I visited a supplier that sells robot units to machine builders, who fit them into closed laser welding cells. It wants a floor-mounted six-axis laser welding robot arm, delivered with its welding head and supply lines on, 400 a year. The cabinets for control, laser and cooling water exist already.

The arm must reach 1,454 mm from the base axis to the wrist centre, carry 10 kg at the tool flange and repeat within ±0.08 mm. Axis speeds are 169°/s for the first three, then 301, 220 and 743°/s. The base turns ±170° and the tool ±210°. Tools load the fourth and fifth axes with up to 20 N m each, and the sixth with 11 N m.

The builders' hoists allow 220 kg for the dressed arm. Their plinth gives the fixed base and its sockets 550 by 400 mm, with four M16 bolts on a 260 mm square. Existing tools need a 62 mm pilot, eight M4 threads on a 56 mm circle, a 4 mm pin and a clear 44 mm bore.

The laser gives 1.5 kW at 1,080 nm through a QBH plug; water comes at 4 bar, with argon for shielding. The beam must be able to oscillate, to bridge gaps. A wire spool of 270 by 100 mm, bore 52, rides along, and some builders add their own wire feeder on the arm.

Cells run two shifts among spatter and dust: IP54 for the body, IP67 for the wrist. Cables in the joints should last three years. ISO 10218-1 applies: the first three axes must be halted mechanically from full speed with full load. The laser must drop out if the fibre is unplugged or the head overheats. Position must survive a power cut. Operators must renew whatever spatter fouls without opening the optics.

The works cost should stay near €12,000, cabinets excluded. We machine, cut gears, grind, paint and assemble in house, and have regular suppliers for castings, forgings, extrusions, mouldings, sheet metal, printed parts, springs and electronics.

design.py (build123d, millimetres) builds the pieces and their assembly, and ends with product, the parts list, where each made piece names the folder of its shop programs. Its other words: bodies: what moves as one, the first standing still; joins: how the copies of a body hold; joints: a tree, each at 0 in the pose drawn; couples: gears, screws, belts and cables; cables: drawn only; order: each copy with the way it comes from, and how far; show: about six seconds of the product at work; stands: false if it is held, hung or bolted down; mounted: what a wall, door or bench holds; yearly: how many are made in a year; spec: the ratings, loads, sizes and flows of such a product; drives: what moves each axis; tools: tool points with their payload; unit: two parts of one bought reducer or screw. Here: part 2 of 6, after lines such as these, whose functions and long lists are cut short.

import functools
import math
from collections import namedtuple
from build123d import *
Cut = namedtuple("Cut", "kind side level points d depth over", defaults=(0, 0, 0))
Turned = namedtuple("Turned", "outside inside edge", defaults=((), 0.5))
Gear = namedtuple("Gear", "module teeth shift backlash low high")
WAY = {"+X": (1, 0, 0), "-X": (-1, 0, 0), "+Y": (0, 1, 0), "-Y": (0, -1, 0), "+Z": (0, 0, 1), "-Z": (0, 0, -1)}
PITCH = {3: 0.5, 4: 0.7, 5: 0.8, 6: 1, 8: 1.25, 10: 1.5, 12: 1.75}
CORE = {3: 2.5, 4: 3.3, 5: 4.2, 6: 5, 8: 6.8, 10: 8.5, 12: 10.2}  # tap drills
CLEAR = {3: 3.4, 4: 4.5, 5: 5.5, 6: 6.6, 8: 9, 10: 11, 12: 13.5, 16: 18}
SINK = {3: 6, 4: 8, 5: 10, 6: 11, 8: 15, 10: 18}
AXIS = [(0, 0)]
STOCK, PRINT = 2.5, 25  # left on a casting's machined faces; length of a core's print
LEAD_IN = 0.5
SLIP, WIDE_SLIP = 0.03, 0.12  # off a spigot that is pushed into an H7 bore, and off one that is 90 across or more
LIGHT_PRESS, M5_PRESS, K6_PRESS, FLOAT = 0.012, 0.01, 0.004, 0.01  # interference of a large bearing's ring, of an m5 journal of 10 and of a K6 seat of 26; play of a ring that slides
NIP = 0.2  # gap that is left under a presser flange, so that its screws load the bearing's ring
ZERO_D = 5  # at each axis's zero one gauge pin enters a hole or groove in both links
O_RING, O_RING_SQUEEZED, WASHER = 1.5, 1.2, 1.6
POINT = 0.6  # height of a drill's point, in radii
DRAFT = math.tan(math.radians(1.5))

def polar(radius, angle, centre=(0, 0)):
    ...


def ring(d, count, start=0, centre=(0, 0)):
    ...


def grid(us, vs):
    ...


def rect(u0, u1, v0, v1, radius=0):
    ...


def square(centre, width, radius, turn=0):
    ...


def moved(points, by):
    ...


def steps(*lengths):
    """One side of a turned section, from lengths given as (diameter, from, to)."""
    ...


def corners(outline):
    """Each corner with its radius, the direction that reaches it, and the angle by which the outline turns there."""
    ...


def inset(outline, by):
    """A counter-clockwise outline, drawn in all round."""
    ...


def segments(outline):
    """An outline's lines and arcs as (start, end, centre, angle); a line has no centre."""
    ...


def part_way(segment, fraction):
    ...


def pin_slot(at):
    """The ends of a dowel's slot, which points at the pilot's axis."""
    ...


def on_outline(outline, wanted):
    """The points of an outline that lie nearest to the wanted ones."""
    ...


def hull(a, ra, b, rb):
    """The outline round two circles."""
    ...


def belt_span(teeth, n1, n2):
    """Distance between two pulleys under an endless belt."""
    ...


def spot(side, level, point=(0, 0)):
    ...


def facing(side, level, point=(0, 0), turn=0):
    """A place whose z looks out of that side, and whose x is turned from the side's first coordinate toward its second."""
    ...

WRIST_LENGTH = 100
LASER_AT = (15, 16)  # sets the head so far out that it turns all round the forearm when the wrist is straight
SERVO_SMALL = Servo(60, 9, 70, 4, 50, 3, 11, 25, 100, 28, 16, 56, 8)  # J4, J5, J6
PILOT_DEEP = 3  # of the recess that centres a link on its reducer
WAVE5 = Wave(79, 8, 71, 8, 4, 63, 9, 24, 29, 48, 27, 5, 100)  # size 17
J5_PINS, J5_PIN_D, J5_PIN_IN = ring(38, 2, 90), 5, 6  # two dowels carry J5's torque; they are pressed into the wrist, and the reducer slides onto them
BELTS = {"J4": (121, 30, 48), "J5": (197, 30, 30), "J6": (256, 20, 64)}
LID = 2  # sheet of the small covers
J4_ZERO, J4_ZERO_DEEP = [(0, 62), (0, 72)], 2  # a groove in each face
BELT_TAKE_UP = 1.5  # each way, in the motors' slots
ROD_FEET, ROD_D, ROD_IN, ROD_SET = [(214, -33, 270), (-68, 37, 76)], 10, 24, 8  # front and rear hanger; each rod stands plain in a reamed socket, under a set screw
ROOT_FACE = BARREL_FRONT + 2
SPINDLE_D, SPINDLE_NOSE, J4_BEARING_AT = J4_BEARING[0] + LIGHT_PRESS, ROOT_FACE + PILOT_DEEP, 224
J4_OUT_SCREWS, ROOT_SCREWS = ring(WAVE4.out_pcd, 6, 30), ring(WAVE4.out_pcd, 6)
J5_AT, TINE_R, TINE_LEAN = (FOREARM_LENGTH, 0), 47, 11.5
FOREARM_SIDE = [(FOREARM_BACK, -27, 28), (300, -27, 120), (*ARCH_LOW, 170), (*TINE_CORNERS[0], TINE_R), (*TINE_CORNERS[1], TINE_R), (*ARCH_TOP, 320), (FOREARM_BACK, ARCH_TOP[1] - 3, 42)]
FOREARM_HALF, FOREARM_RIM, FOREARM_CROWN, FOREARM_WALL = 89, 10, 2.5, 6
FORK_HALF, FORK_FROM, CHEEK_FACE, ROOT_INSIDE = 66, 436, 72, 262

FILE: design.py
THROAT, THROAT_COVER, THROAT_SCREWS = rect(-33, 33, -6, 29, 5), rect(-43, 43, -9, 35, 8), grid((-38, 38), (2, 26))  # lets the key reach the root's screws
THROAT_COVER_CUTS = [Cut("drill", "+Z", LID, THROAT_SCREWS, CLEAR[3], LID)]
MOTOR_WAY = {"J5": 170, "J6": 173}  # from the J5 axis to each motor
MOTOR_AT = {j: polar(belt_span(*BELTS[j]), way, J5_AT) for j, way in MOTOR_WAY.items()}
MOTOR_SIDE = {"J5": ("-Y", -1), "J6": ("+Y", 1)}
MOTOR_WINDOW, MOTOR_PLATE, MOTOR_PLATE_THICK = rect(-41, 33, -32, 32, 4), rect(-56, 48, -30, 30, 9), 4
MOTOR_PLATE_SCREWS = grid((-48, 40), (-16, 16))
MOTOR_PLATE_CUTS = [
    Cut("drill", "+Z", MOTOR_PLATE_THICK, AXIS, SERVO_SMALL.pilot + 0.3, MOTOR_PLATE_THICK),
    Cut("drill", "+Z", MOTOR_PLATE_THICK, ring(SERVO_SMALL.pcd, 4, 45), CLEAR[4], MOTOR_PLATE_THICK),
    *[Cut("slot", "+Z", MOTOR_PLATE_THICK, [polar(s * BELT_TAKE_UP, 0, p) for s in (-1, 1)], CLEAR[4], MOTOR_PLATE_THICK) for p in MOTOR_PLATE_SCREWS],
]
COVER_SCREWS = [*on_outline(inset(FOREARM_SIDE, FOREARM_RIM / 2 - 1.5), [(682, 9)]),
                *on_outline(inset(FOREARM_SIDE, FOREARM_RIM / 2), [(342, 84), (452, 80), (536, 62), (616, 46), (603, -35), (516, -18), (428, -3), (336, -15), (254, 62), (252, 6)])]
COVER_SKIN = [(FOREARM_HALF - STOCK + 15.5 * math.sin(math.radians(a)), 27 * (1 - math.cos(math.radians(a))) ** 1.3 + a / 200) for a in range(0, 90, 11)]  # level, and how far the outline is drawn in
COVER_ROOM = [(FOREARM_HALF - STOCK, FOREARM_RIM), (95, FOREARM_RIM + 1), (98, 18)]
COVER_HEADS = FOREARM_HALF + 4
J5_SEAT, J5_BOSS, J5_BOSS_D = -70, -60, 86  # the tine is 10 thick under the reducer's screws
J5_CASE_SCREWS = ring(WAVE5.pcd, WAVE5.count, MOTOR_WAY["J5"], J5_AT)
J5_BEARING, J5_BEARING_AT, J5_END_PLAY = (50, 65, 7), 70.5, 0.5  # the reducer locates the wrist; this outer ring slides in its bore
J5_SEAL, J5_SEAL_AT = (J5_BEARING[0], 58, 4), J5_BEARING_AT - J5_END_PLAY  # its lip looks toward the wrist, and keeps water and dust from the bearing and the belt
J5_ZERO = (TINE_R - FOREARM_RIM / 2, 45)  # radius and angle, in the far tine
FOREARM_CUTS = [
    *[cut for j, (side, s) in MOTOR_SIDE.items() for cut in (
        Cut("flat", side, s * FOREARM_HALF, inset(FOREARM_SIDE, -4), over=STOCK),
        Cut("flat", side, s * CHEEK_FACE, moved(rect(-58, 50, -31, 31, 9), MOTOR_AT[j]), over=FOREARM_HALF - CHEEK_FACE),
        Cut("tap", side, s * FOREARM_HALF, COVER_SCREWS, 3, 8),
        Cut("tap", side, s * CHEEK_FACE, moved(MOTOR_PLATE_SCREWS, MOTOR_AT[j]), 4, 9))],
    Cut("seat", "-Y", J5_SEAT, [J5_AT], WAVE5.flange_d + 1, over=FOREARM_HALF + J5_SEAT),
    Cut("bore", "-Y", J5_SEAT, [J5_AT], WAVE5.body_d, J5_BOSS - J5_SEAT + 1),
    Cut("tap", "-Y", J5_SEAT, J5_CASE_SCREWS, WAVE5.screw, J5_BOSS - J5_SEAT + 1.5),
    Cut("bore", "+Y", J5_BEARING_AT + J5_BEARING[2], [J5_AT], J5_BEARING[1] + FLOAT, J5_BEARING[2] + J5_END_PLAY, 1),
    Cut("bore", "+Y", J5_SEAL_AT, [J5_AT], J5_SEAL[1], J5_SEAL[2] + 1),
    Cut("ream", "+Y", FOREARM_HALF, [polar(*J5_ZERO, J5_AT)], ZERO_D, FOREARM_HALF - FORK_HALF + 1),
    Cut("seat", "-X", ROOT_FACE, AXIS, 152, over=STOCK + 1),
    Cut("slot", "-X", ROOT_FACE, J4_ZERO, ZERO_D, J4_ZERO_DEEP),
    Cut("bore", "-X", ROOT_FACE, AXIS, SPINDLE_D + SLIP, PILOT_DEEP),
    Cut("drill", "-X", SPINDLE_NOSE, ROOT_SCREWS, CLEAR[6], 13),
    Cut("tap", "+X", FORK_FROM, THROAT_SCREWS, 3, 7),
]


def cover_cuts(joint):
    side, s = MOTOR_SIDE[joint]
    inner = MOTOR_SIDE["J6" if s < 0 else "J5"][0]
    return [Cut("flat", inner, s * FOREARM_HALF, inset(FOREARM_SIDE, -4), over=STOCK), Cut("drill", inner, s * FOREARM_HALF, COVER_SCREWS, CLEAR[3], 6), Cut("sink", side, s * COVER_HEADS, COVER_SCREWS, SINK[3], over=9)]


# ---------------------------------------------------------------- wrist; the origin is the wrist centre
WRIST_HALF, WRIST_TOP, CAP_TOP, CAP_FACE = 64, 38, -84, 6 - WRIST_LENGTH
WRIST_PLAN = rect(-52, 52, -WRIST_HALF, WRIST_HALF, 26)
WRIST_SIDE = [(-51, CAP_TOP - 4, 0), (51, CAP_TOP - 4, 0), (51, -52, 30), (40, -26, 30), (40, WRIST_TOP + 4, 22), (-40, WRIST_TOP + 4, 22), (-40, -26, 30), (-51, -52, 30)]
WRIST_NEAR = J5_BOSS + 2
CAP_PLAN = rect(-51, 51, -WRIST_HALF, WRIST_HALF, 26)
CAP_SCREWS = grid((-36, 36), (-46, 46))
THROUGH_BORE, SLEEVE_D, GEAR_ROOM_D, GEAR_ROOM_TOP = 44, 48, 80, -51
NOSE_D, NOSE_END, NOSE_PLAY, NOSE_GROOVE = 46, -65, 0.3, 2  # the sleeve's nose runs in an O-ring between the flange and its gear
J6_BEARING, J6_BEARING_AT, J6_SEAL = (60, 90, 13), -81, (62, 80, 7)
J6_BEARING_TOP = J6_BEARING_AT + J6_BEARING[2]
J6_GEAR = Gear(1, 74, -0.3, 0.01, -67, -55)  # lapped with its pinion; with the bevels the flange has 3 minutes of arc of play
J6_PINION = Gear(1, 14, 0.3, 0.01, -67, -54)
J6_SHAFT_AT = (0, J6_GEAR.module * (J6_GEAR.teeth + J6_PINION.teeth) / 2)
BEARING_6000, BEVEL_SEAL = (10, 26, 8), (10, 22, 7)
J6_SHAFT_D, J6_SHAFT_BEARINGS, SHOULDER_D, CROSS_ROOM_D = BEARING_6000[0], (-48.5, -28), 14, 36
BEVEL_MODULE, BEVEL_TEETH, BEVEL_FACE, BEVEL_THINNED, BEVEL_FOOT = 1.25, (26, 14), 6, 0.015, J6_SHAFT_BEARINGS[1] + BEARING_6000[2]
BEVEL_PIN_AT, BEVEL_PIN = -16, (3, 18)  # spring pin across the bevel wheel's hub: level; diameter and length
# The pinion's bearings lie off centre in a cartridge: two set screws on its flat rock it into mesh and lock it. A shim under it and one behind the bevel pinion set the bevels
CARTRIDGE_D, CARTRIDGE_OFF, CARTRIDGE_FLAT, CARTRIDGE_SET_LONG, SHIM = 35, 0.5, -14, 16, 0.5
CARTRIDGE_AT, CARTRIDGE_FLOOR, CARTRIDGE_MIDDLE = (-CARTRIDGE_OFF, J6_SHAFT_AT[1]), J6_SHAFT_BEARINGS[0] - SHIM, -34
CARTRIDGE_SETS, CARTRIDGE_SET_HEADS = moved([(-7.5, 0), (7.5, 0)], (CARTRIDGE_AT[1], CARTRIDGE_MIDDLE)), CARTRIDGE_AT[0] + CARTRIDGE_FLAT - CARTRIDGE_SET_LONG
CARTRIDGE_SPOT, CARTRIDGE_SPOT_WIDE = -40.5, 11  # milled into the sloping wall, so that the counterbores start square
CARTRIDGE = Turned(steps((CARTRIDGE_D - SLIP, J6_SHAFT_BEARINGS[0], BEVEL_FOOT)), steps((20, J6_SHAFT_BEARINGS[0], BEVEL_FOOT)))
CARTRIDGE_CUTS = [
    Cut("bore", "+Z", BEVEL_FOOT, [(CARTRIDGE_OFF, 0)], BEARING_6000[1] - K6_PRESS, BEARING_6000[2]),
    Cut("sink", "+Z", J6_SHAFT_BEARINGS[1], [(CARTRIDGE_OFF, 0)], 23, 14),
    Cut("bore", "-Z", J6_SHAFT_BEARINGS[0], [(CARTRIDGE_OFF, 0)], BEARING_6000[1] - K6_PRESS, BEARING_6000[2]),
    Cut("slot", "-X", CARTRIDGE_FLAT, grid((-14, 14), (CARTRIDGE_MIDDLE,)), 8, over=CARTRIDGE_D / 2 + CARTRIDGE_FLAT),
]
FLANGE_TOP = -62
FLANGE = Turned(steps((62, -WRIST_LENGTH, -85), (68, -85, J6_BEARING_AT), (J6_BEARING[0] + LIGHT_PRESS, J6_BEARING_AT, FLANGE_TOP - NIP)),
                steps((THROUGH_BORE, -WRIST_LENGTH, NOSE_END - 1), (NOSE_D + NOSE_PLAY, NOSE_END - 1, FLANGE_TOP - NIP)), 0.4)  # tool face: 62 h6 pilot, eight M4 on 56, one 4 H7
TOOL_SCREWS, TOOL_PIN, J6_GEAR_SCREWS = ring(56, 8), [polar(28, 22.5)], ring(54, 8)
FLANGE_CUTS = [Cut("tap", "-Z", -WRIST_LENGTH, TOOL_SCREWS, 4, 8), Cut("ream", "-Z", -WRIST_LENGTH, TOOL_PIN, 4, 6), Cut("tap", "+Z", FLANGE_TOP - NIP, J6_GEAR_SCREWS, 3, 7)]
J6_GEAR_BLANK = Turned(steps((68, J6_BEARING_TOP, J6_GEAR.low), (J6_GEAR.module * (J6_GEAR.teeth + 2 + 2 * J6_GEAR.shift), J6_GEAR.low, J6_GEAR.high)),
                       steps((J6_BEARING[0] + LIGHT_PRESS + SLIP, J6_BEARING_TOP, FLANGE_TOP), (NOSE_D + 2 * O_RING_SQUEEZED, FLANGE_TOP, FLANGE_TOP + NOSE_GROOVE), (NOSE_D + NOSE_PLAY, FLANGE_TOP + NOSE_GROOVE, J6_GEAR.high)), 0.3)
J6_GEAR_CUTS = [Cut("drill", "+Z", J6_GEAR.high, J6_GEAR_SCREWS, CLEAR[3], 8)]
J6_SHAFT = Turned(steps((J6_PINION.module * (J6_PINION.teeth + 2 + 2 * J6_PINION.shift), J6_PINION.low, J6_PINION.high), (SHOULDER_D - 2, J6_PINION.high, J6_SHAFT_BEARINGS[0]), (J6_SHAFT_D + M5_PRESS, J6_SHAFT_BEARINGS[0], -9)), edge=0.3)
J6_SHAFT_CUTS = [Cut("drill", "+X", J6_SHAFT_D / 2, [(0, BEVEL_PIN_AT)], BEVEL_PIN[0], J6_SHAFT_D + 1, 1)]
SLEEVE_COLLAR_D, SLEEVE_COLLAR = 52, 3  # the sleeve shuts the grease room off from the through bore, and the lid holds it by its collar
SLEEVE = Turned(steps((NOSE_D, NOSE_END, GEAR_ROOM_TOP), (SLEEVE_D - 0.05, GEAR_ROOM_TOP, WRIST_TOP - SLEEVE_COLLAR), (SLEEVE_COLLAR_D - 0.2, WRIST_TOP - SLEEVE_COLLAR, WRIST_TOP)), steps((THROUGH_BORE, NOSE_END, WRIST_TOP)), 0.3)
WRIST_LID, WRIST_LID_SCREWS = rect(-29, 29, -31, WRIST_HALF - 0.5, 6), grid((-22, 22), (-24, 24, 57))
WRIST_LID_CUTS = [Cut("drill", "+Z", LID, WRIST_LID_SCREWS, CLEAR[3], LID), Cut("drill", "+Z", LID, AXIS, THROUGH_BORE, LID)]
WRIST_GREASE = [(49, (0, -61)), (38, (J6_SHAFT_AT[1], 10))]  # level and place of the nipple, at the spur gears, and of the plug, over the bevels
J6_ZERO = [(46, 0)]  # through the head's mount, which the flange's pin clocks
J5_FACE, J5_OUT_HEADS = J5_SEAT + WAVE5.out, -29
J5_OUT_SCREWS = ring(WAVE5.out_pcd, 6)
TRUNNION_TOP, TRUNNION_HEADS, TRUNNION_NOSE_D, TRUNNION_BEARINGS = 79.5, J5_BEARING_AT + J5_BEARING[2], 34, (62, 77.5)
TRUNNION_END, TRUNNION_SCREWS = TRUNNION_BEARINGS[1] + BEARING_6000[2], [polar(21.5, way + lean) for way in (0, 180) for lean in (-30, 0, 30)]
TRUNNION = Turned(steps((CROSS_ROOM_D - FLOAT, TRUNNION_BEARINGS[0], WRIST_HALF), (J5_BEARING[0] + LIGHT_PRESS, WRIST_HALF, J5_BEARING_AT + J5_BEARING[2]), (54, J5_BEARING_AT + J5_BEARING[2], TRUNNION_TOP), (TRUNNION_NOSE_D, TRUNNION_TOP, TRUNNION_END)),
                  steps((BEARING_6000[1] - K6_PRESS, TRUNNION_BEARINGS[0], TRUNNION_BEARINGS[0] + BEARING_6000[2]), (BEVEL_SEAL[1], TRUNNION_BEARINGS[0] + BEARING_6000[2], TRUNNION_BEARINGS[1]), (BEARING_6000[1] - K6_PRESS, TRUNNION_BEARINGS[1], TRUNNION_END)), 0.4)
TRUNNION_CUTS = [Cut("drill", "+Z", TRUNNION_TOP, TRUNNION_SCREWS, CLEAR[3], TRUNNION_TOP - WRIST_HALF), Cut("sink", "+Z", TRUNNION_TOP, TRUNNION_SCREWS, SINK[3], TRUNNION_TOP - TRUNNION_HEADS)]
WRIST_CUTS = [
    Cut("flat", "-Z", CAP_TOP + NIP, inset(WRIST_PLAN, -5), over=STOCK + 1),
    Cut("bore", "-Z", CAP_TOP + NIP, AXIS, J6_BEARING[1] - LIGHT_PRESS, J6_BEARING_TOP - CAP_TOP - NIP),
    Cut("seat", "-Z", J6_BEARING_TOP, AXIS, GEAR_ROOM_D, GEAR_ROOM_TOP - J6_BEARING_TOP),
    Cut("tap", "-Z", CAP_TOP + NIP, CAP_SCREWS, 5, 13),
    Cut("flat", "+Z", WRIST_TOP, rect(-36, 36, -76, 76, 11), over=STOCK + 1),
    Cut("seat", "+Z", WRIST_TOP, AXIS, SLEEVE_COLLAR_D, SLEEVE_COLLAR),
    Cut("bore", "+Z", WRIST_TOP - SLEEVE_COLLAR, AXIS, SLEEVE_D, WRIST_TOP - SLEEVE_COLLAR - GEAR_ROOM_TOP + 1),
    Cut("bore", "+Z", WRIST_TOP, [CARTRIDGE_AT], CARTRIDGE_D, WRIST_TOP - CARTRIDGE_FLOOR),
    Cut("sink", "+Z", CARTRIDGE_FLOOR, [J6_SHAFT_AT], 18, CARTRIDGE_FLOOR - J6_PINION.low + 1.5),
    Cut("tap", "+Z", WRIST_TOP, WRIST_LID_SCREWS, 3, 7),
    Cut("seat", "+Y", WRIST_HALF, AXIS, 78, over=STOCK + 1),
    Cut("bore", "+Y", WRIST_HALF, AXIS, CROSS_ROOM_D, WRIST_HALF - J5_OUT_HEADS),
    Cut("tap", "+Y", WRIST_HALF, TRUNNION_SCREWS, 3, 10),
    Cut("ream", "+Y", WRIST_HALF, [polar(J5_ZERO[0], J5_ZERO[1] - 90)], ZERO_D, 7),
    Cut("flat", "-Y", WRIST_NEAR, rect(-64, 64, -J5_BOSS_D / 2 - 3, 54, 11), over=WRIST_HALF + WRIST_NEAR),
    Cut("seat", "-Y", WRIST_NEAR, AXIS, WAVE5.body_d + 3, J5_FACE - 2 - WRIST_NEAR),
    Cut("bore", "-Y", J5_FACE - 2, AXIS, WAVE5.out_d, 2),
    Cut("drill", "-Y", J5_FACE, J5_OUT_SCREWS, CLEAR[WAVE5.out_screw], 13),
    Cut("ream", "-Y", J5_FACE, J5_PINS, J5_PIN_D, J5_PIN_IN + 1),
    Cut("slot", "-X", CARTRIDGE_SPOT, CARTRIDGE_SETS, CARTRIDGE_SPOT_WIDE, over=7),
    Cut("sink", "-X", CARTRIDGE_SET_HEADS, CARTRIDGE_SETS, 8, over=CARTRIDGE_SET_HEADS - CARTRIDGE_SPOT),
    Cut("tap", "-X", CARTRIDGE_SET_HEADS, CARTRIDGE_SETS, 5, CARTRIDGE_SET_LONG + 2),
    *[cut for (level, at), deep in zip(WRIST_GREASE, (12, 24)) for cut in (Cut("sink", "+X", level, [at], 12, over=3), Cut("tap", "+X", level, [at], 6, 8), Cut("drill", "+X", level, [at], CORE[6], deep))],
]
CAP_HEADS = CAP_FACE + 5
CAP_CUTS = [
    Cut("boss", "+Z", J6_BEARING_AT, AXIS, J6_BEARING[1] - WIDE_SLIP, J6_BEARING_AT - CAP_TOP),
    Cut("seat", "+Z", J6_BEARING_AT, AXIS, 72, 8),
    Cut("seat", "+Z", J6_BEARING_AT, AXIS, 79, 1),
    Cut("drill", "+Z", CAP_TOP, CAP_SCREWS, CLEAR[5], 7),
    Cut("bore", "-Z", CAP_FACE, AXIS, J6_SEAL[1], J6_SEAL[2] + 0.3),
    Cut("sink", "-Z", CAP_FACE, CAP_SCREWS, SINK[5], CAP_HEADS - CAP_FACE),
    Cut("ream", "-Z", CAP_FACE, J6_ZERO, ZERO_D, 5),
]

# ---------------------------------------------------------------- laser head; its mount is in the flange's coordinates, the rest in the laser's
BODY_LEFT, BODY_RIGHT, BODY_NEAR, BODY_FAR, BODY_LOW, BODY_TOP = 84, 176, -64, 30, -130, -52
BODY_PLAN = rect(BODY_LEFT, BODY_RIGHT, BODY_NEAR, BODY_FAR, 2)
MOUNT_FACE = BODY_LEFT + LASER_AT[0]
MOUNT_PLAN, MOUNT_TOP, MOUNT_UNDER, MOUNT_LEG, MOUNT_HEADS = [(-42, -38, 8), (MOUNT_FACE, -38, 2), (MOUNT_FACE, 38, 2), (-42, 38, 8)], PILOT_DEEP - WRIST_LENGTH, -112, 12, -105.5
MOUNT_HOLES = grid((-24, 0, 24), (-121,))
MOUNT_SCREWS = moved(MOUNT_HOLES, (-LASER_AT[1], 0))
MOUNT_PINS, MOUNT_PIN = grid((-32, 32), (-109,)), (5, 16)  # two dowels, pressed into the mount, locate the head: one in a hole, one in a slot that points at it
BODY_PINS, BODY_PIN_D, BODY_PIN_SLIDE = moved(MOUNT_PINS, (-LASER_AT[1], 0)), MOUNT_PIN[0] + SLIP, 1
MOUNT_CUTS = [
    Cut("bore", "+Z", MOUNT_TOP, AXIS, 62 + SLIP, PILOT_DEEP),
    Cut("seat", "+Z", -WRIST_LENGTH, AXIS, THROUGH_BORE, 13),
    Cut("drill", "+Z", -WRIST_LENGTH, TOOL_SCREWS, CLEAR[4], 7),
    Cut("slot", "+Z", -WRIST_LENGTH, pin_slot(TOOL_PIN[0]), 4 + SLIP, 6),
    Cut("ream", "+Z", MOUNT_TOP, J6_ZERO, ZERO_D, MOUNT_TOP - MOUNT_UNDER + 1),
    Cut("flat", "-Z", MOUNT_UNDER, rect(-56, MOUNT_FACE - MOUNT_LEG, -52, 52, 11), over=MOUNT_UNDER - BODY_LOW),
    Cut("sink", "-Z", MOUNT_UNDER, TOOL_SCREWS, SINK[4], MOUNT_HEADS - MOUNT_UNDER),
    Cut("drill", "+X", MOUNT_FACE, MOUNT_HOLES, CLEAR[6], MOUNT_LEG + 1),
    Cut("ream", "+X", MOUNT_FACE, MOUNT_PINS, MOUNT_PIN[0], MOUNT_PIN[1] / 2),
]
# The beam: fibre socket, fold mirror, collimator, two galvanometer mirrors, fold mirror, focusing lens, two windows, nozzle
BEAM_IN, BEAM_OUT, BEAM_LEVEL, FIBRE_LEVEL, OPTIC_BORE, BEAM_BORE, GALVO_REACH = (113, 6), (132, -32), -106, -6, 20, 14, 24
GALVO_AT = [(BEAM_IN[0], BEAM_LEVEL), (BEAM_OUT[0], BEAM_IN[1])]
GALVO_SCREWS, GALVO_FLANGE, GALVO_MIRROR, GALVO_LONG = [(-16, 0), (16, 0)], 3, (18, 14), 20
CROSS_BORE, BEAM_PLUG, BEAM_PLUG_SEAT = 13, 14, 5  # between the mirrors; each bore is plugged where the drill went in
COLLIMATOR_BACK, MIRROR_REACH, MIRROR_LONG = 97, 16, 28
# A dowel clocks each fold mirror's flange; the galvanometers' offsets then centre the beam in the tip
MIRROR_FLANGE, MIRROR_THICK, MIRROR_HOLES, MIRROR_PIN_AT, MIRROR_PIN = rect(-11, 11, -19, 19, 6), 2.5, [(0, -15), (0, 15)], (7, 14), (3, 8)
MIRROR_AT, MIRROR_FLOOR = [(BEAM_IN[1], FIBRE_LEVEL), (BEAM_OUT[1], BEAM_LEVEL)], BEAM_OUT[0] + MIRROR_REACH
COLLIMATOR_SIDE = [(COLLIMATOR_BACK, BODY_TOP, 0), (148, BODY_TOP, 0), (148, -22, 3), (108, 50, 3), (COLLIMATOR_BACK, 50, 2)]
COLLIMATOR_NEAR, COLLIMATOR_LENS = -14, -38
COLLIMATOR_SCREWS = grid((140,), (-6, 22))
COLLIMATOR_HEADS = BODY_TOP + 12
FIBRE_AT, QBH_HOLES = (BEAM_IN[0], FIBRE_LEVEL), grid((-12, 12), (-16, 16))  # QBH receiver, on the far side
SOCKET_HOLES = moved(QBH_HOLES, FIBRE_AT)
LENS_D, LENS_THICK, FIBRE_D, FITTING_IN, FITTING_HIGH = 25, 5, 8, 4, 19
LENS_RING = Turned(steps((LENS_D - SLIP, 0, 9.6)), steps((21, 0, 9.6)), 0.2)  # stands on the head's body and holds a lens through an O-ring
QBH_NOSE_D, QBH_NOSE, QBH_D, QBH_LONG, QBH_PORTS, FIBRE_SOCKET_HIGH = 15.5, 45, 24, 105, (30, 44), 55  # the QBH plug: nose, body, and its two water ports
HEAD_CLIP, SECOND_PROBE_AT = (108, 23), (104, -40)  # the clip takes the hoses' pull; the probe watches the fibre's end
COLLIMATOR_CUTS = [
    Cut("bore", "-X", COLLIMATOR_BACK, MIRROR_AT[:1], OPTIC_BORE, MIRROR_LONG + 0.5),
    Cut("tap", "-X", COLLIMATOR_BACK, moved([(-v, -u) for u, v in MIRROR_HOLES], MIRROR_AT[0]), 3, 6.5),
    Cut("ream", "-X", COLLIMATOR_BACK, moved([(-MIRROR_PIN_AT[1], -MIRROR_PIN_AT[0])], MIRROR_AT[0]), MIRROR_PIN[0], MIRROR_PIN[1] - MIRROR_THICK),
    Cut("bore", "-Z", BODY_TOP, [BEAM_IN], LENS_D, COLLIMATOR_LENS - BODY_TOP),
    Cut("drill", "-Z", COLLIMATOR_LENS, [BEAM_IN], BEAM_BORE, FIBRE_LEVEL - COLLIMATOR_LENS - 4),
    Cut("drill", "-Z", BODY_TOP, COLLIMATOR_SCREWS, CLEAR[4], 14),
    Cut("sink", "+Z", COLLIMATOR_HEADS, COLLIMATOR_SCREWS, SINK[4], over=44),
    *[Cut("slot", "+X", x + 2.5, grid((y,), (-16, -6)), SINK[4], over=5.5) for x, y in COLLIMATOR_SCREWS],  # they blunt the counterbores' lips
    Cut("bore", "+Y", BODY_FAR, [FIBRE_AT], BEAM_BORE, 19),
    Cut("tap", "+Y", BODY_FAR, SOCKET_HOLES, 3, 7),
    Cut("tap", "+Y", BODY_FAR, [HEAD_CLIP], 6, 10),
    Cut("drill", "+Y", BODY_FAR, [SECOND_PROBE_AT], 4, 10),
]
BLOCK_PLAN, BLOCK_LOW = rect(86, 156, -56, -8, 2), -196
BLOCK_SCREWS, BLOCK_HEADS = grid((111, 151), (-50, -14)), BODY_LOW - 52
FOCUS_SEAT, NOZZLE_TOP = -145, -184.5
# The protective window lies in a drawer, which two thumb screws hold; its O-ring seals on the slot's roof
WINDOW_D, WINDOW_THICK, DRAWER_TOP, DRAWER_DEEP, DRAWER_FRONT, THUMB_SCREW = 18, 2, -166, 38, 4, 10
WINDOW_SEAT, BLOCK_FAR = DRAWER_TOP - O_RING_SQUEEZED - WINDOW_THICK, BLOCK_PLAN[2][1]
FIXED_WINDOW_SEAT = FOCUS_SEAT - O_RING_SQUEEZED - WINDOW_THICK  # a second window, which the lens holds down through an O-ring, shuts the bore while the drawer is out

DRAWER_SLOT, DRAWER_FACE, DRAWER_SCREWS = (moved(points, (BEAM_OUT[0], DRAWER_TOP)) for points in (rect(-15, 15, -12, 0, 5.5), rect(-17, 17, -14, 11, 3), [(-8, 5), (8, 5)]))
DRAWER_CUTS = [
    Cut("tongue", "-Y", BLOCK_FAR - DRAWER_DEEP + 1, inset(DRAWER_SLOT, 0.05), depth=DRAWER_DEEP - 1),
    Cut("drill", "+Y", BLOCK_FAR + DRAWER_FRONT, DRAWER_SCREWS, CLEAR[3], DRAWER_FRONT + 1),
    Cut("sink", "+Z", WINDOW_SEAT, [BEAM_OUT], WINDOW_D, over=DRAWER_TOP - WINDOW_SEAT),
    Cut("drill", "+Z", WINDOW_SEAT, [BEAM_OUT], BEAM_BORE, 10),
]
NOZZLE_HOLES = ring(34, 4, 45)
NOZZLE_SCREWS = moved(NOZZLE_HOLES, BEAM_OUT)
WATER_Y, WATER_X, WATER_LEVELS, GAS_LEVEL = -46, 98, (-146, -178), -188
PROBE_AT, PROBE_COVER, PROBE_SCREWS = (122, -157), rect(96, 134, -178, -136, 3), grid((103, 127), (-144, -170))
GUIDE_SCREWS = grid((143,), (-160, -182))
BLOCK_CUTS = [
    Cut("bore", "+Z", BODY_LOW, [BEAM_OUT], LENS_D, BODY_LOW - FOCUS_SEAT),
    Cut("sink", "+Z", FOCUS_SEAT, [BEAM_OUT], WINDOW_D, FOCUS_SEAT - FIXED_WINDOW_SEAT),
    Cut("drill", "+Z", FOCUS_SEAT, [BEAM_OUT], BEAM_BORE, 42),
    Cut("drill", "+Z", BODY_LOW, BLOCK_SCREWS, CLEAR[4], 54),
    Cut("bore", "-Z", BLOCK_LOW, [BEAM_OUT], LENS_D, NOZZLE_TOP + 0.5 - BLOCK_LOW),
    Cut("sink", "-Z", BLOCK_LOW, BLOCK_SCREWS, 7.5, BLOCK_HEADS - BLOCK_LOW),
    Cut("tap", "-Z", BLOCK_LOW, NOZZLE_SCREWS, 3, 6),
    Cut("tap", "-X", BLOCK_PLAN[0][0], grid((WATER_Y,), WATER_LEVELS), 5, 6),
    Cut("drill", "-X", BLOCK_PLAN[0][0], grid((WATER_Y,), WATER_LEVELS), CORE[5], 13),
    Cut("tap", "+Y", BLOCK_FAR, grid((WATER_X,), WATER_LEVELS) + [(BEAM_OUT[0], GAS_LEVEL)], 5, 6),
    Cut("drill", "+Y", BLOCK_FAR, grid((WATER_X,), WATER_LEVELS), CORE[5], 40),
    Cut("drill", "+Y", BLOCK_FAR, [(BEAM_OUT[0], GAS_LEVEL)], CORE[5], 14),
    Cut("flat", "+Y", BLOCK_FAR, DRAWER_SLOT, depth=DRAWER_DEEP),
    Cut("tap", "+Y", BLOCK_FAR, DRAWER_SCREWS, 3, 8),
    Cut("drill", "-Y", BLOCK_PLAN[0][1], [PROBE_AT], 4, 10),
    Cut("tap", "-Y", BLOCK_PLAN[0][1], PROBE_SCREWS, 3, 5),
    Cut("tap", "-Y", BLOCK_PLAN[0][1], GUIDE_SCREWS, 4, 8),
]
PROBE_COVER_CUTS = [Cut("drill", "+Z", LID, PROBE_SCREWS, CLEAR[3], LID), Cut("drill", "+Z", LID, [PROBE_AT], 2.4, LID)]
WIRE_AT = (164, -52)
BODY_WATER, BODY_WATER_TURN = grid((130, 156), (-78,)), -22  # two drillings over the mirrors, and the plugged one that joins them
SPARE_HOLES = grid((170,), (-58, -124))  # for a cross-jet; screws blank them
SHIELD, SHIELD_THICK, SHIELD_SCREWS = rect(-76, 40, -162, -35, 4), 5, grid((-14, 22), (-122, -62))
SHIELD_CUTS = [Cut("drill", "+Z", SHIELD_THICK, SHIELD_SCREWS, CLEAR[4], SHIELD_THICK)]
DRIVER_BOX, DRIVER_FACE, DRIVER_WALL, DRIVER_PLATE_THICK = rect(42, 134, -131, -51, 2), -102, 3, 8
DRIVER_ROOM = [(u, v, 6.5) for u, v, _ in inset(DRIVER_BOX, DRIVER_WALL)]
DRIVER_PLATE = inset(DRIVER_ROOM, 0.2)
DRIVER_SEAT = BODY_NEAR - DRIVER_PLATE_THICK
DRIVER_HEADS = DRIVER_SEAT + 4.5
DRIVER_SCREWS, DRIVER_EDGE_SCREWS, DRIVER_CABLE = grid((94, 112), (-72, -114)), grid((72, 120), (BODY_NEAR - DRIVER_PLATE_THICK / 2,)), (60, -121)
DRIVER_TOP_SCREWS = grid((64, 112), (DRIVER_EDGE_SCREWS[0][1],))
DRIVER_BUSH, SENSOR_BUSH, SENSOR_LEADS = (10, 7, DRIVER_PLATE_THICK), (6, 4, DRIVER_PLATE_THICK), (80, -122)
HEAD_BOARD_AT, HEAD_BOARD_SIZE, HEAD_BOARD_HOLES = (86, -88), (76, 58), grid((-34, 34), (-25, 25))
HEAD_SOCKETS = {"supply": (-17, -21), "interlock": (-2.75, 22), "probe": (17.25, -21), "second probe": (5.25, -21), "lamp": (24, 1.25)}
SCANNER_DRIVER, SCANNER_DRIVER_HIGH, SCANNER_EARS = rect(-27, 27, -22, 22, 2), 8, [(-32, 0), (32, 0)]  # under the board, cooled by the plate
SCANNER_SOCKETS, SCANNER_SOCKET_D = [(-9, 15), (-9, 1), (-20, 8)], 8  # they reach through the plate: the two galvanometers; supply and command
LAMP_AT, LAMP_STEM = (-89, -96), 7
DRIVER_PLATE_CUTS = [
    Cut("drill", "-Y", DRIVER_SEAT, DRIVER_SCREWS, CLEAR[4], 9),
    Cut("sink", "-Y", DRIVER_SEAT, DRIVER_SCREWS, SINK[4], DRIVER_HEADS - DRIVER_SEAT),
    Cut("drill", "-Y", DRIVER_SEAT, moved(SCANNER_SOCKETS, HEAD_BOARD_AT), SCANNER_SOCKET_D + 0.5, 9),
    Cut("drill", "-Y", DRIVER_SEAT, [DRIVER_CABLE], DRIVER_BUSH[0], 9),
    Cut("drill", "-Y", DRIVER_SEAT, [SENSOR_LEADS], SENSOR_BUSH[0], 9),
    Cut("tap", "-Y", DRIVER_SEAT, moved(HEAD_BOARD_HOLES + SCANNER_EARS, HEAD_BOARD_AT), 3, DRIVER_PLATE_THICK + 1),
    Cut("tap", "+Z", DRIVER_PLATE[2][1], DRIVER_TOP_SCREWS, 3, 6),
    Cut("tap", "-Z", DRIVER_PLATE[0][1], DRIVER_EDGE_SCREWS, 3, 6),
]
DRIVER_COVER_CUTS = [
    Cut("flat", "+Y", BODY_NEAR, DRIVER_ROOM, depth=BODY_NEAR - DRIVER_FACE - 2),
    Cut("drill", "+Z", DRIVER_BOX[2][1], DRIVER_TOP_SCREWS, CLEAR[3], 4),
    Cut("drill", "-Z", DRIVER_BOX[0][1], DRIVER_EDGE_SCREWS, CLEAR[3], 4),
    Cut("tap", "+X", DRIVER_BOX[1][0], [LAMP_AT], 6, 5),
]
BODY_CUTS = [
    Cut("drill", "+Z", BODY_TOP, [BEAM_IN], OPTIC_BORE, BODY_TOP - BEAM_LEVEL),
    Cut("tap", "+Z", BODY_TOP, COLLIMATOR_SCREWS, 4, 10),
    Cut("tap", "+Z", BODY_TOP, [WIRE_AT], 5, 6),
    Cut("drill", "+Z", BODY_TOP, [WIRE_AT], CORE[5], 42),
    Cut("bore", "-Z", BODY_LOW, [GALVO_AT[1]], OPTIC_BORE, GALVO_REACH + 10),
    Cut("drill", "-Z", BODY_LOW, [BEAM_OUT], 16, GALVO_REACH - 4),
    Cut("tap", "-Z", BODY_LOW, BLOCK_SCREWS, 4, 10),
    Cut("tap", "-Z", BODY_LOW, moved(GALVO_SCREWS, GALVO_AT[1]), 3, 7),
    Cut("tap", "-Z", BODY_LOW, [WIRE_AT], 5, 6),
    Cut("drill", "-Z", BODY_LOW, [WIRE_AT], CORE[5], 42),
    Cut("bore", "+Y", BODY_FAR, [GALVO_AT[0]], OPTIC_BORE, GALVO_REACH + 10),
    Cut("tap", "+Y", BODY_FAR, moved(GALVO_SCREWS, GALVO_AT[0]), 3, 7),
    Cut("tap", "+Y", BODY_FAR, BODY_WATER, 5, 6),
    Cut("drill", "+Y", BODY_FAR, BODY_WATER, CORE[5], BODY_FAR - BODY_WATER_TURN + 3),
    Cut("drill", "-Y", BODY_NEAR, [(BEAM_OUT[0], BEAM_LEVEL)], CROSS_BORE, BEAM_IN[1] - BODY_NEAR - 4),
    Cut("bore", "-Y", BODY_NEAR, [(BEAM_OUT[0], BEAM_LEVEL)], BEAM_PLUG, BEAM_PLUG_SEAT),
    Cut("tap", "-Y", BODY_NEAR, DRIVER_SCREWS, 4, 10),
    Cut("tap", "-Y", BODY_NEAR, SPARE_HOLES, 3, 7),
    Cut("drill", "+X", BODY_RIGHT, [(BEAM_IN[1], BEAM_LEVEL)], CROSS_BORE, BODY_RIGHT - BEAM_IN[0] - 4),
    Cut("flat", "+X", BODY_RIGHT, moved(inset(MIRROR_FLANGE, -0.5), MIRROR_AT[1]), depth=BODY_RIGHT - MIRROR_FLOOR),
    Cut("bore", "+X", MIRROR_FLOOR, MIRROR_AT[1:], OPTIC_BORE, MIRROR_LONG + 0.5),
    Cut("tap", "+X", MIRROR_FLOOR, moved(MIRROR_HOLES, MIRROR_AT[1]), 3, 6.5),
    Cut("ream", "+X", MIRROR_FLOOR, moved([MIRROR_PIN_AT], MIRROR_AT[1]), MIRROR_PIN[0], MIRROR_PIN[1] - MIRROR_THICK),
    Cut("tap", "+X", BODY_RIGHT, [(BODY_WATER_TURN, BODY_WATER[0][1])], 5, 7),
    Cut("drill", "+X", BODY_RIGHT, [(BODY_WATER_TURN, BODY_WATER[0][1])], CORE[5], BODY_RIGHT - BODY_WATER[0][0] + 1),
    Cut("bore", "+X", BODY_RIGHT, [(BEAM_IN[1], BEAM_LEVEL)], BEAM_PLUG, BEAM_PLUG_SEAT),
    Cut("tap", "+X", BODY_RIGHT, SHIELD_SCREWS, 4, 9),
    Cut("tap", "-X", BODY_LEFT, MOUNT_SCREWS, 6, 11),
    Cut("ream", "-X", BODY_LEFT, BODY_PINS[:1], BODY_PIN_D, MOUNT_PIN[1] / 2 + 1),
    Cut("slot", "-X", BODY_LEFT, [polar(s * BODY_PIN_SLIDE, 0, BODY_PINS[1]) for s in (-1, 1)], BODY_PIN_D, MOUNT_PIN[1] / 2 + 1),
]
NOZZLE_FLANGE, NOZZLE_MOUTH, NOZZLE_END, NOZZLE_TAP, TIP_END, TIP_THREAD = 5, -254, -305, 18, -337, 13
NOZZLE_D, SLIDE_D, SLIDE_FLOOR, SLIDE_TOP = 28, 20, -210, -222  # the tube slides 10 each way in the nozzle, to set the tip to the focus
SLIDE_SETS = grid((0,), (-246, -237))
NOZZLE = Turned([(NOZZLE_D - 4, NOZZLE_MOUTH), (NOZZLE_D, NOZZLE_MOUTH + 4), (NOZZLE_D, BLOCK_LOW - NOZZLE_FLANGE), *steps((42, BLOCK_LOW - NOZZLE_FLANGE, BLOCK_LOW), (LENS_D - SLIP, BLOCK_LOW, NOZZLE_TOP))],
                steps((SLIDE_D, NOZZLE_MOUTH, SLIDE_FLOOR), (16, SLIDE_FLOOR + POINT * (SLIDE_D - 16) / 2, NOZZLE_TOP)), 0.3)
NOZZLE_TUBE = Turned([(18, NOZZLE_END), *steps((SLIDE_D - SLIP, NOZZLE_END + 7, SLIDE_TOP))], steps((12, NOZZLE_END, NOZZLE_END + NOZZLE_TAP), (CORE[12], NOZZLE_END + NOZZLE_TAP + 0.5, SLIDE_TOP)), 0.3)
NOZZLE_CUTS = [Cut("drill", "+Z", BLOCK_LOW, NOZZLE_HOLES, CLEAR[3], NOZZLE_FLANGE + 1), Cut("tap", "+Y", NOZZLE_D / 2, SLIDE_SETS, 3, 6, 1), Cut("drill", "-Z", NOZZLE_MOUTH, AXIS, SLIDE_D + 2 * LEAD_IN, 0.2),
               *(Cut("drill", side, LENS_D / 2, [(0, GAS_LEVEL)], 4, LENS_D + 1, 1) for side in ("+X", "+Y"))]  # for the gas, whichever way round it is fitted
TIP = Turned([(8, TIP_END), (16, NOZZLE_END - 10), (16, NOZZLE_END), *steps((9.4, NOZZLE_END, NOZZLE_END + 3.15), (12, NOZZLE_END + 3.15, NOZZLE_END + TIP_THREAD + 2))], steps((5.5, TIP_END, NOZZLE_END + TIP_THREAD + 2)))
GUIDE_AT, GUIDE_THICK, GUIDE_D = (155, BEAM_OUT[1]), 4, 6
GUIDE_ARM = [(136, -194, 20), (147, -232, 20), (147, -278, 6), (163, -278, 6), (163, -226, 30), (152, -184, 30), (152, -138, 4), (136, -138, 4)]
GUIDE_CLAMP, GUIDE_CLAMP_LOW, GUIDE_CLAMP_TOP = rect(GUIDE_AT[0] - 8, GUIDE_AT[0] + 8, BLOCK_PLAN[0][1], GUIDE_AT[1] + 9, 2), -274, -250
GUIDE_CLAMP_SCREWS, GUIDE_SET = grid((GUIDE_AT[0],), (-268, -256)), -266
GUIDE_ARM_CUTS = [Cut("slot", "+Z", GUIDE_THICK, [(143, -150), (143, -184)], CLEAR[4], GUIDE_THICK), Cut("drill", "+Z", GUIDE_THICK, GUIDE_CLAMP_SCREWS, CLEAR[4], GUIDE_THICK)]
GUIDE_TOP, GUIDE_WALL, GUIDE_PATH = -256, 2, [(53, 40, 18), (12, 0, 0)]  # feed, angle, radius: it aims at the focus, and the tip unscrews past its end
GUIDE_CLAMP_CUTS = [
    Cut("tap", "+Z", GUIDE_CLAMP_TOP, [GUIDE_AT], 5, GUIDE_CLAMP_TOP - GUIDE_TOP + 1),  # for the liner's fitting, over the tube's countersunk mouth
    Cut("drill", "-Z", GUIDE_CLAMP_LOW, [GUIDE_AT], GUIDE_D + 0.1, GUIDE_TOP - GUIDE_CLAMP_LOW),
    Cut("tap", "-Y", BLOCK_PLAN[0][1], GUIDE_CLAMP_SCREWS, 4, 10),
    Cut("tap", "+X", GUIDE_AT[0] + 8, [(GUIDE_AT[1], GUIDE_SET)], 4, 7),
]
GUIDE_TUBE_CUTS = [Cut("drill", "-Z", 0, AXIS, 4.5, 0.5)]

# ---------------------------------------------------------------- spool set, on the turret
SPOOL_AT, SPOOL_D, SPOOL_WIDE, SPOOL_BORE, SPOOL_BARREL, SPOOL_SPOKES, SPOOL_RIBS = (-150, 367), 270, 100, 52, 180, 6, 24  # D270 wire spool
BRACKET_THICK, BRACKET_RADIUS, BRACKET_TOP, BRACKET_SHELF, BRACKET_TAB = 5, 6, 536, 96, (-272, -183)
BRACKET_BEND = BRACKET_TOP - BRACKET_THICK - BRACKET_RADIUS
BRACKET_SIDE = [(BRACKET_TAB[0], BRACKET_BEND, 0), (BRACKET_TAB[0], 476, 20), (-206, 396, 30), (-196, 326, 40), (-112, 290, 30), (-68, 190, 20), (73, 190, 14), (73, 275, 14), (-36, 275, 25), (-92, 410, 60), (-160, 462, 30), (BRACKET_TAB[1], 508, 20), (BRACKET_TAB[1], BRACKET_BEND, 0)]
OUTLET_AT, OUTLET_HOLE, SHELF_CORNER = (-230, -255), 12.5, 10
GUARD_D, GUARD_BACK, GUARD_SHEET, GUARD_DEEP, GUARD_FROM, GUARD_ARC = 288, 4, 2, 122, 193, 272
HUB_FLANGE, BRAKE_FELT, BRAKE_GAP, BRAKE_D = 12, 4, 3, 76  # the knob seats on the spindle's end, which leaves the felt squeezed to the gap
SPOOL_SPINDLE = Turned(steps((80, 0, HUB_FLANGE), (SPOOL_BORE - 0.5, HUB_FLANGE, HUB_FLANGE + BRAKE_GAP + SPOOL_WIDE)), edge=1)
SPOOL_SPINDLE_CUTS = [Cut("tap", "-Z", 0, AXIS, 12, 25), Cut("tap", "+Z", SPOOL_SPINDLE.outside[-1][1], AXIS, 10, 27)]
KNOB_D, KNOB_HIGH, KNOB_IN, SPOOL_FLANGE, WIRE_PACK_D = 62, 22, 24, 5, 196
OUTLET = Turned([*steps((12, -34, -3.15), (9.4, -3.15, 0), (20, 0, 8), (14, 8, 28)), (10, 32), (10, 42)], steps((4, -34, 42)))

# ---------------------------------------------------------------- cable hangers, on the elbow
ROD_RISE, ROD_LEAN, ROD_LONG, ROD_BEND, ROD_EYE, ROD_EYE_ARC = 4, 28, 290, 30, 16, 290
ROD_PATH = [(ROD_IN + ROD_RISE, ROD_LEAN, ROD_BEND), (ROD_LONG, ROD_EYE_ARC, ROD_EYE)]
ROD_TURNS = (9, 190)
BUNDLE_D, HOSE_D = 30, 6
SADDLES = [((312, -4, 376), 6), ((-166, -8, 236), 42)]  # the bundle's middle, and its slope there
SADDLE_R, SADDLE_ARC, SADDLE_WALL, SADDLE_HOSE, SADDLE_EYE = 130, 50, 3, 24, 36
SPRING_D, SPRING_WIRE, SPRING_COILS = 16, 1.2, (44, 20)  # as they stand they carry 10 N and 11 N of the bundle
NUTS = {6: (10, 3), 12: (18, 6)}  # across flats, and height


# ---------------------------------------------------------------- features
def sketch(outline, axis="Z", level=0):
    """An outline as a face, square to that axis."""
    at = functools.partial(spot, axis, level)
    return Face(Wire([Edge.make_three_point_arc(at(s[0]), at(part_way(s, 0.5)), at(s[1])) if s[2] else Edge.make_line(at(s[0]), at(s[1])) for s in segments(outline)]))


def slab(outline, axis, low, high, mode=Mode.ADD):
    return extrude(sketch(outline, axis, low), high - low, spot(axis, 1), mode=mode)


def drum(d, axis, low, high, points=AXIS, mode=Mode.ADD):
    circles = [Face(Wire.make_circle(d / 2, Plane(spot(axis, low, p), z_dir=spot(axis, 1)))) for p in points]
    return extrude(circles, high - low, spot(axis, 1), mode=mode)


def tapered(outline, axis, levels, ruled=True, mode=Mode.ADD):
    """A loft through (level, how far the outline is drawn in there)."""
    return loft([sketch(inset(outline, by), axis, level) for level, by in levels], ruled, mode=mode)


def drafted(outline, axis, root, *ends, mode=Mode.ADD):
    """An outline at its root, drawn in by the draft toward each end."""
    return tapered(outline, axis, [(level, DRAFT * abs(level - root)) for level in sorted((root, *ends))], mode=mode)


def stop_block(outline, root, top):
    """A block along y whose end has that outline, with draft."""
    return tapered(outline, "Y", [(root, -DRAFT * (top - root)), (top, 0)])


def pitch(side, level, pull):
    """Gives an end face its draft, both ways from the parting, which lies at 0 along the pull."""
    across, far = spot(pull, 1), 600
    roof = sketch([(-far, -far * DRAFT, 0), (0, 0, 0), (far, -far * DRAFT, 0), (far, far, 0), (-far, far, 0)])
    extrude(Plane(spot(side, level), across, across.cross(Vector(WAY[side]))) * roof, far, both=True, mode=Mode.SUBTRACT)


def half_section(profile):
    return sketch([(*p, 0)[:3] for p in profile], "Y")


def spun(profile, mode=Mode.ADD):
    """A revolve about z, from an outline of (radius, z)."""
    return revolve(half_section(profile), Axis.Z, mode=mode)


def turned_outline(turned):
    """(radius, z) round a turned section, with its square outer corners chamfered."""
    inside = turned.inside or [(0, turned.outside[0][1]), (0, turned.outside[-1][1])]
    sharp = list(dict.fromkeys((d / 2, z, 0) for d, z in [*turned.outside, *inside[::-1]]))
    points = []
    for k, (at, _, way, turn) in enumerate(corners(sharp)):
        edge = min(turned.edge, *(0.4 * math.dist(at, sharp[(k + i) % len(sharp)][:2]) for i in (-1, 1)))
        points += [polar(-edge, way, at), polar(edge, way + turn, at)] if turn > 80 and at[0] and edge else [at]
    return points


def lathe(turned, mode=Mode.ADD):
    return spun(turned_outline(turned), mode)


def slot_outline(a, b, d):
    return hull(a, d / 2, b, d / 2)


def hole_section(cut):
    r, top, low = cut.d / 2, cut.over, -cut.depth
    if cut.kind == "tap":
        core, end = CORE[cut.d] / 2, low - 2 * PITCH[cut.d]
        return [(0, top), (r, top), (r, low), (core, low), (core, end), (0, end - POINT * core)]
    if cut.kind in ("drill", "ream"):
        end = low - (cut.kind == "ream")
        return [(0, top), (r, top), (r, end), (0, end - POINT * r)]
    if cut.kind == "bore":
        return [(0, top), (r + LEAD_IN, top), (r + LEAD_IN, 0), (r, -LEAD_IN), (r, low), (0, low)]
    if cut.kind == "boss":
        return [(r - LEAD_IN, top), (2 * r, top), (2 * r, low), (r, low), (r, top - LEAD_IN)]
    return [(0, top), (r, top), (r, low), (0, low)]


def cutters(cut):
    """The metal that one cut takes away."""
    if cut.kind in ("flat", "slot"):
        outline = cut.points if cut.kind == "flat" else slot_outline(*cut.points, cut.d)
        way = Vector(WAY[cut.side])
        return [Solid.extrude(sketch(outline, cut.side, cut.level).translate(way * cut.over), -way * (cut.over + cut.depth))]
    if cut.kind == "tongue":
        rim, inner = (sketch(outline, cut.side, cut.level).outer_wire() for outline in (inset(cut.points, -30), cut.points))
        return [Solid.extrude(Face(rim, [inner]), -Vector(WAY[cut.side]) * cut.depth)]
    hole = Solid.revolve(half_section(hole_section(cut)), 360, Axis.Z)
    return [facing(cut.side, cut.level, p) * hole for p in cut.points]


def machine(cuts):
    """Faces, seats and pockets first, then the holes."""
    for kinds in (("flat", "seat", "boss", "tongue"), ("bore", "sink", "slot"), ("drill", "ream"), ("tap",)):
        solids = [solid for cut in cuts if cut.kind in kinds for solid in cutters(cut)]
        if solids:
            add(solids, mode=Mode.SUBTRACT)


def machined(casting, cuts):
    with BuildPart() as piece:
        add(casting)
        machine(cuts)
    return piece.part


def turned_piece(turned, cuts=()):
    with BuildPart() as piece:
        lathe(turned)
        machine(cuts)
    return piece.part


def milled_piece(outline, axis, low, high, cuts=()):
    with BuildPart() as piece:
        slab(outline, axis, low, high)
        machine(cuts)
    return piece.part


def disc(d, centre=(0, 0)):
    return square(centre, d, d / 2)


def hexagon(flats):
    return [(*p, 0) for p in ring(flats / math.cos(math.radians(30)), 6)]


def tooth_half(module, teeth, shift, backlash, radius):
    """Half the angle that an involute tooth of 20 degrees takes at that radius."""
    pressure, pitch = math.radians(20), module * teeth / 2
    there = math.acos(min(pitch * math.cos(pressure) / radius, 1))
    return math.degrees((module * (math.pi / 2 + 2 * shift * math.tan(pressure)) - backlash) / (2 * pitch) + math.tan(pressure) - pressure - math.tan(there) + there)


def hob(gear):
    """Cuts the teeth; one of them points along +x."""
    pitch, step = gear.module * gear.teeth / 2, 360 / gear.teeth
    root, tip = pitch + gear.module * (gear.shift - 1.25), pitch + gear.module * (gear.shift + 1.1)
    radii = [root + (tip - root) * k / 6 for k in range(7)]
    flanks = [[spot("Z", gear.low, polar(r, step / 2 + side * (step / 2 - tooth_half(*gear[:4], r)))) for r in radii] for side in (-1, 1)]
    gap = Face(Wire([*map(Edge.make_spline, flanks), *(Edge.make_three_point_arc(flanks[0][k], spot("Z", gear.low, polar(radii[k], step / 2)), flanks[1][k]) for k in (0, -1))]))
    extrude([Rot(0, 0, k * step) * gap for k in range(gear.teeth)], gear.high - gear.low, (0, 0, 1), mode=Mode.SUBTRACT)


def section(x, y0, y1, z0, z1, n, mid, slope):
    """The outline across X at x: y0 to y1 wide at height mid, z0 to z1 high. n: 2 an ellipse, 5 nearly square. Both halves lean in from mid by slope."""
    y, half, edges = (y0 + y1) / 2, (y1 - y0) / 2, []
    for high, power in zip((z1 - mid, z0 - mid), n):
        full = (8 * 0.5 ** (1 / power) - 4) / 3
        top = half - min(slope * abs(high), 0.6 * half)
        edges += [Edge.make_bezier(*((x, y + side * across, mid + rise * high) for across, rise in ((half, 0), (top, full), (full * top, 1), (0, 1)))) for side in (1, -1)]
    return Wire(edges)


def rounded(row, depth, how):
    """Rows that close an end over depth: a "dome", a barrel about "z", or "flat" with an edge of that radius."""
    x, y0, y1, z0, z1, n, mid = row
    y, out = (y0 + y1) / 2, []
    for f in (0.12, 0.2, 0.3, 0.4, 0.5, 0.6, 0.7, 0.8, 0.87, 0.93, 0.97, 0.99, 1):
        fy, fz = {"dome": (f, f), "z": (f, 1 - (1 - f) ** 4 * 1.3), "flat": (1, 1)}[how]
        edge = abs(depth) * (1 - f) * (how == "flat")
        out.append((x + depth * (1 - math.sqrt(1 - f * f)), y + (y0 - y) * fy + edge, y + (y1 - y) * fy - edge, mid + (z0 - mid) * fz + edge, mid + (z1 - mid) * fz - edge, n, mid))
    return out


def even(rows):
    """Rows at even steps, on curves that pass through the given ones and never overshoot them."""
    flat = [(*r[:5], *(r[5] if isinstance(r[5], tuple) else (r[5], r[5])), r[6]) for r in rows]
    gaps = [math.hypot(b[0] - a[0], max(abs(v - u) for u, v in zip(a[1:5], b[1:5]))) for a, b in zip(flat, flat[1:])]
    rates = [[(v - u) / h for u, v in zip(a, b)] for a, b, h in zip(flat, flat[1:], gaps)]
    slopes = [rates[0], *([2 * p * q / (p + q) if p * q > 0 else 0 for p, q in zip(a, b)] for a, b in zip(rates, rates[1:])), rates[-1]]
    out, count = [], min(max(round(sum(gaps) / 15), 20), 40)
    for i in range(count):
        s, k = i * sum(gaps) / (count - 1), 0
        while k < len(gaps) - 1 and s > gaps[k]:
            s, k = s - gaps[k], k + 1
        t, h = s / gaps[k], gaps[k]
        r = [(1 + 2 * t) * (1 - t) ** 2 * a + t * (1 - t) ** 2 * h * p + t * t * (3 - 2 * t) * b + t * t * (t - 1) * h * q for a, b, p, q in zip(flat[k], flat[k + 1], slopes[k], slopes[k + 1])]
        out.append((*r[:5], (r[5], r[6]), r[7]))
    return out


def neighbours(rows):
    return [(rows[max(k - 1, 0)], rows[min(k + 1, len(rows) - 1)]) for k in range(len(rows))]


def body(rows, at=Plane.XY, wall=0, start=None, end=None):
    """A smooth solid along X through rows (x, y0, y1, z0, z1, n, mid). start and end, (depth, how), close it; with wall it is the room inside."""
    rows = [(*r[:6], r[6] if len(r) > 6 else (r[3] + r[4]) / 2) for r in rows]
    rows = [(r[0], *(r[i] + wall * math.hypot(1, (b[i] - a[i]) / (b[0] - a[0])) * (1 if i % 2 else -1) for i in range(1, 5)), *r[5:]) for r, (a, b) in zip(rows, neighbours(rows))]
    for way, how in ((1, start), (-1, end)):
        first, *rest = rows[::way]
        first = (first[0] + way * (wall if how else -wall), *first[1:])
        rows = ((rounded(first, way * (how[0] - wall), how[1]) if how else [first]) + rest)[::way]
    rows = even(rows)
    steep = [min(math.hypot(1, max(abs(b[1] - a[1]), abs(b[2] - a[2])) / (b[0] - a[0])), 4) for a, b in neighbours(rows)]
    return Solid.make_loft([at * section(*r, DRAFT * s) for r, s in zip(rows, steep)])


ALONG_Z = Plane(origin=(0, 0, 0), x_dir=(0, 0, 1), z_dir=(0, 1, 0))  # rows give z, then x, then y
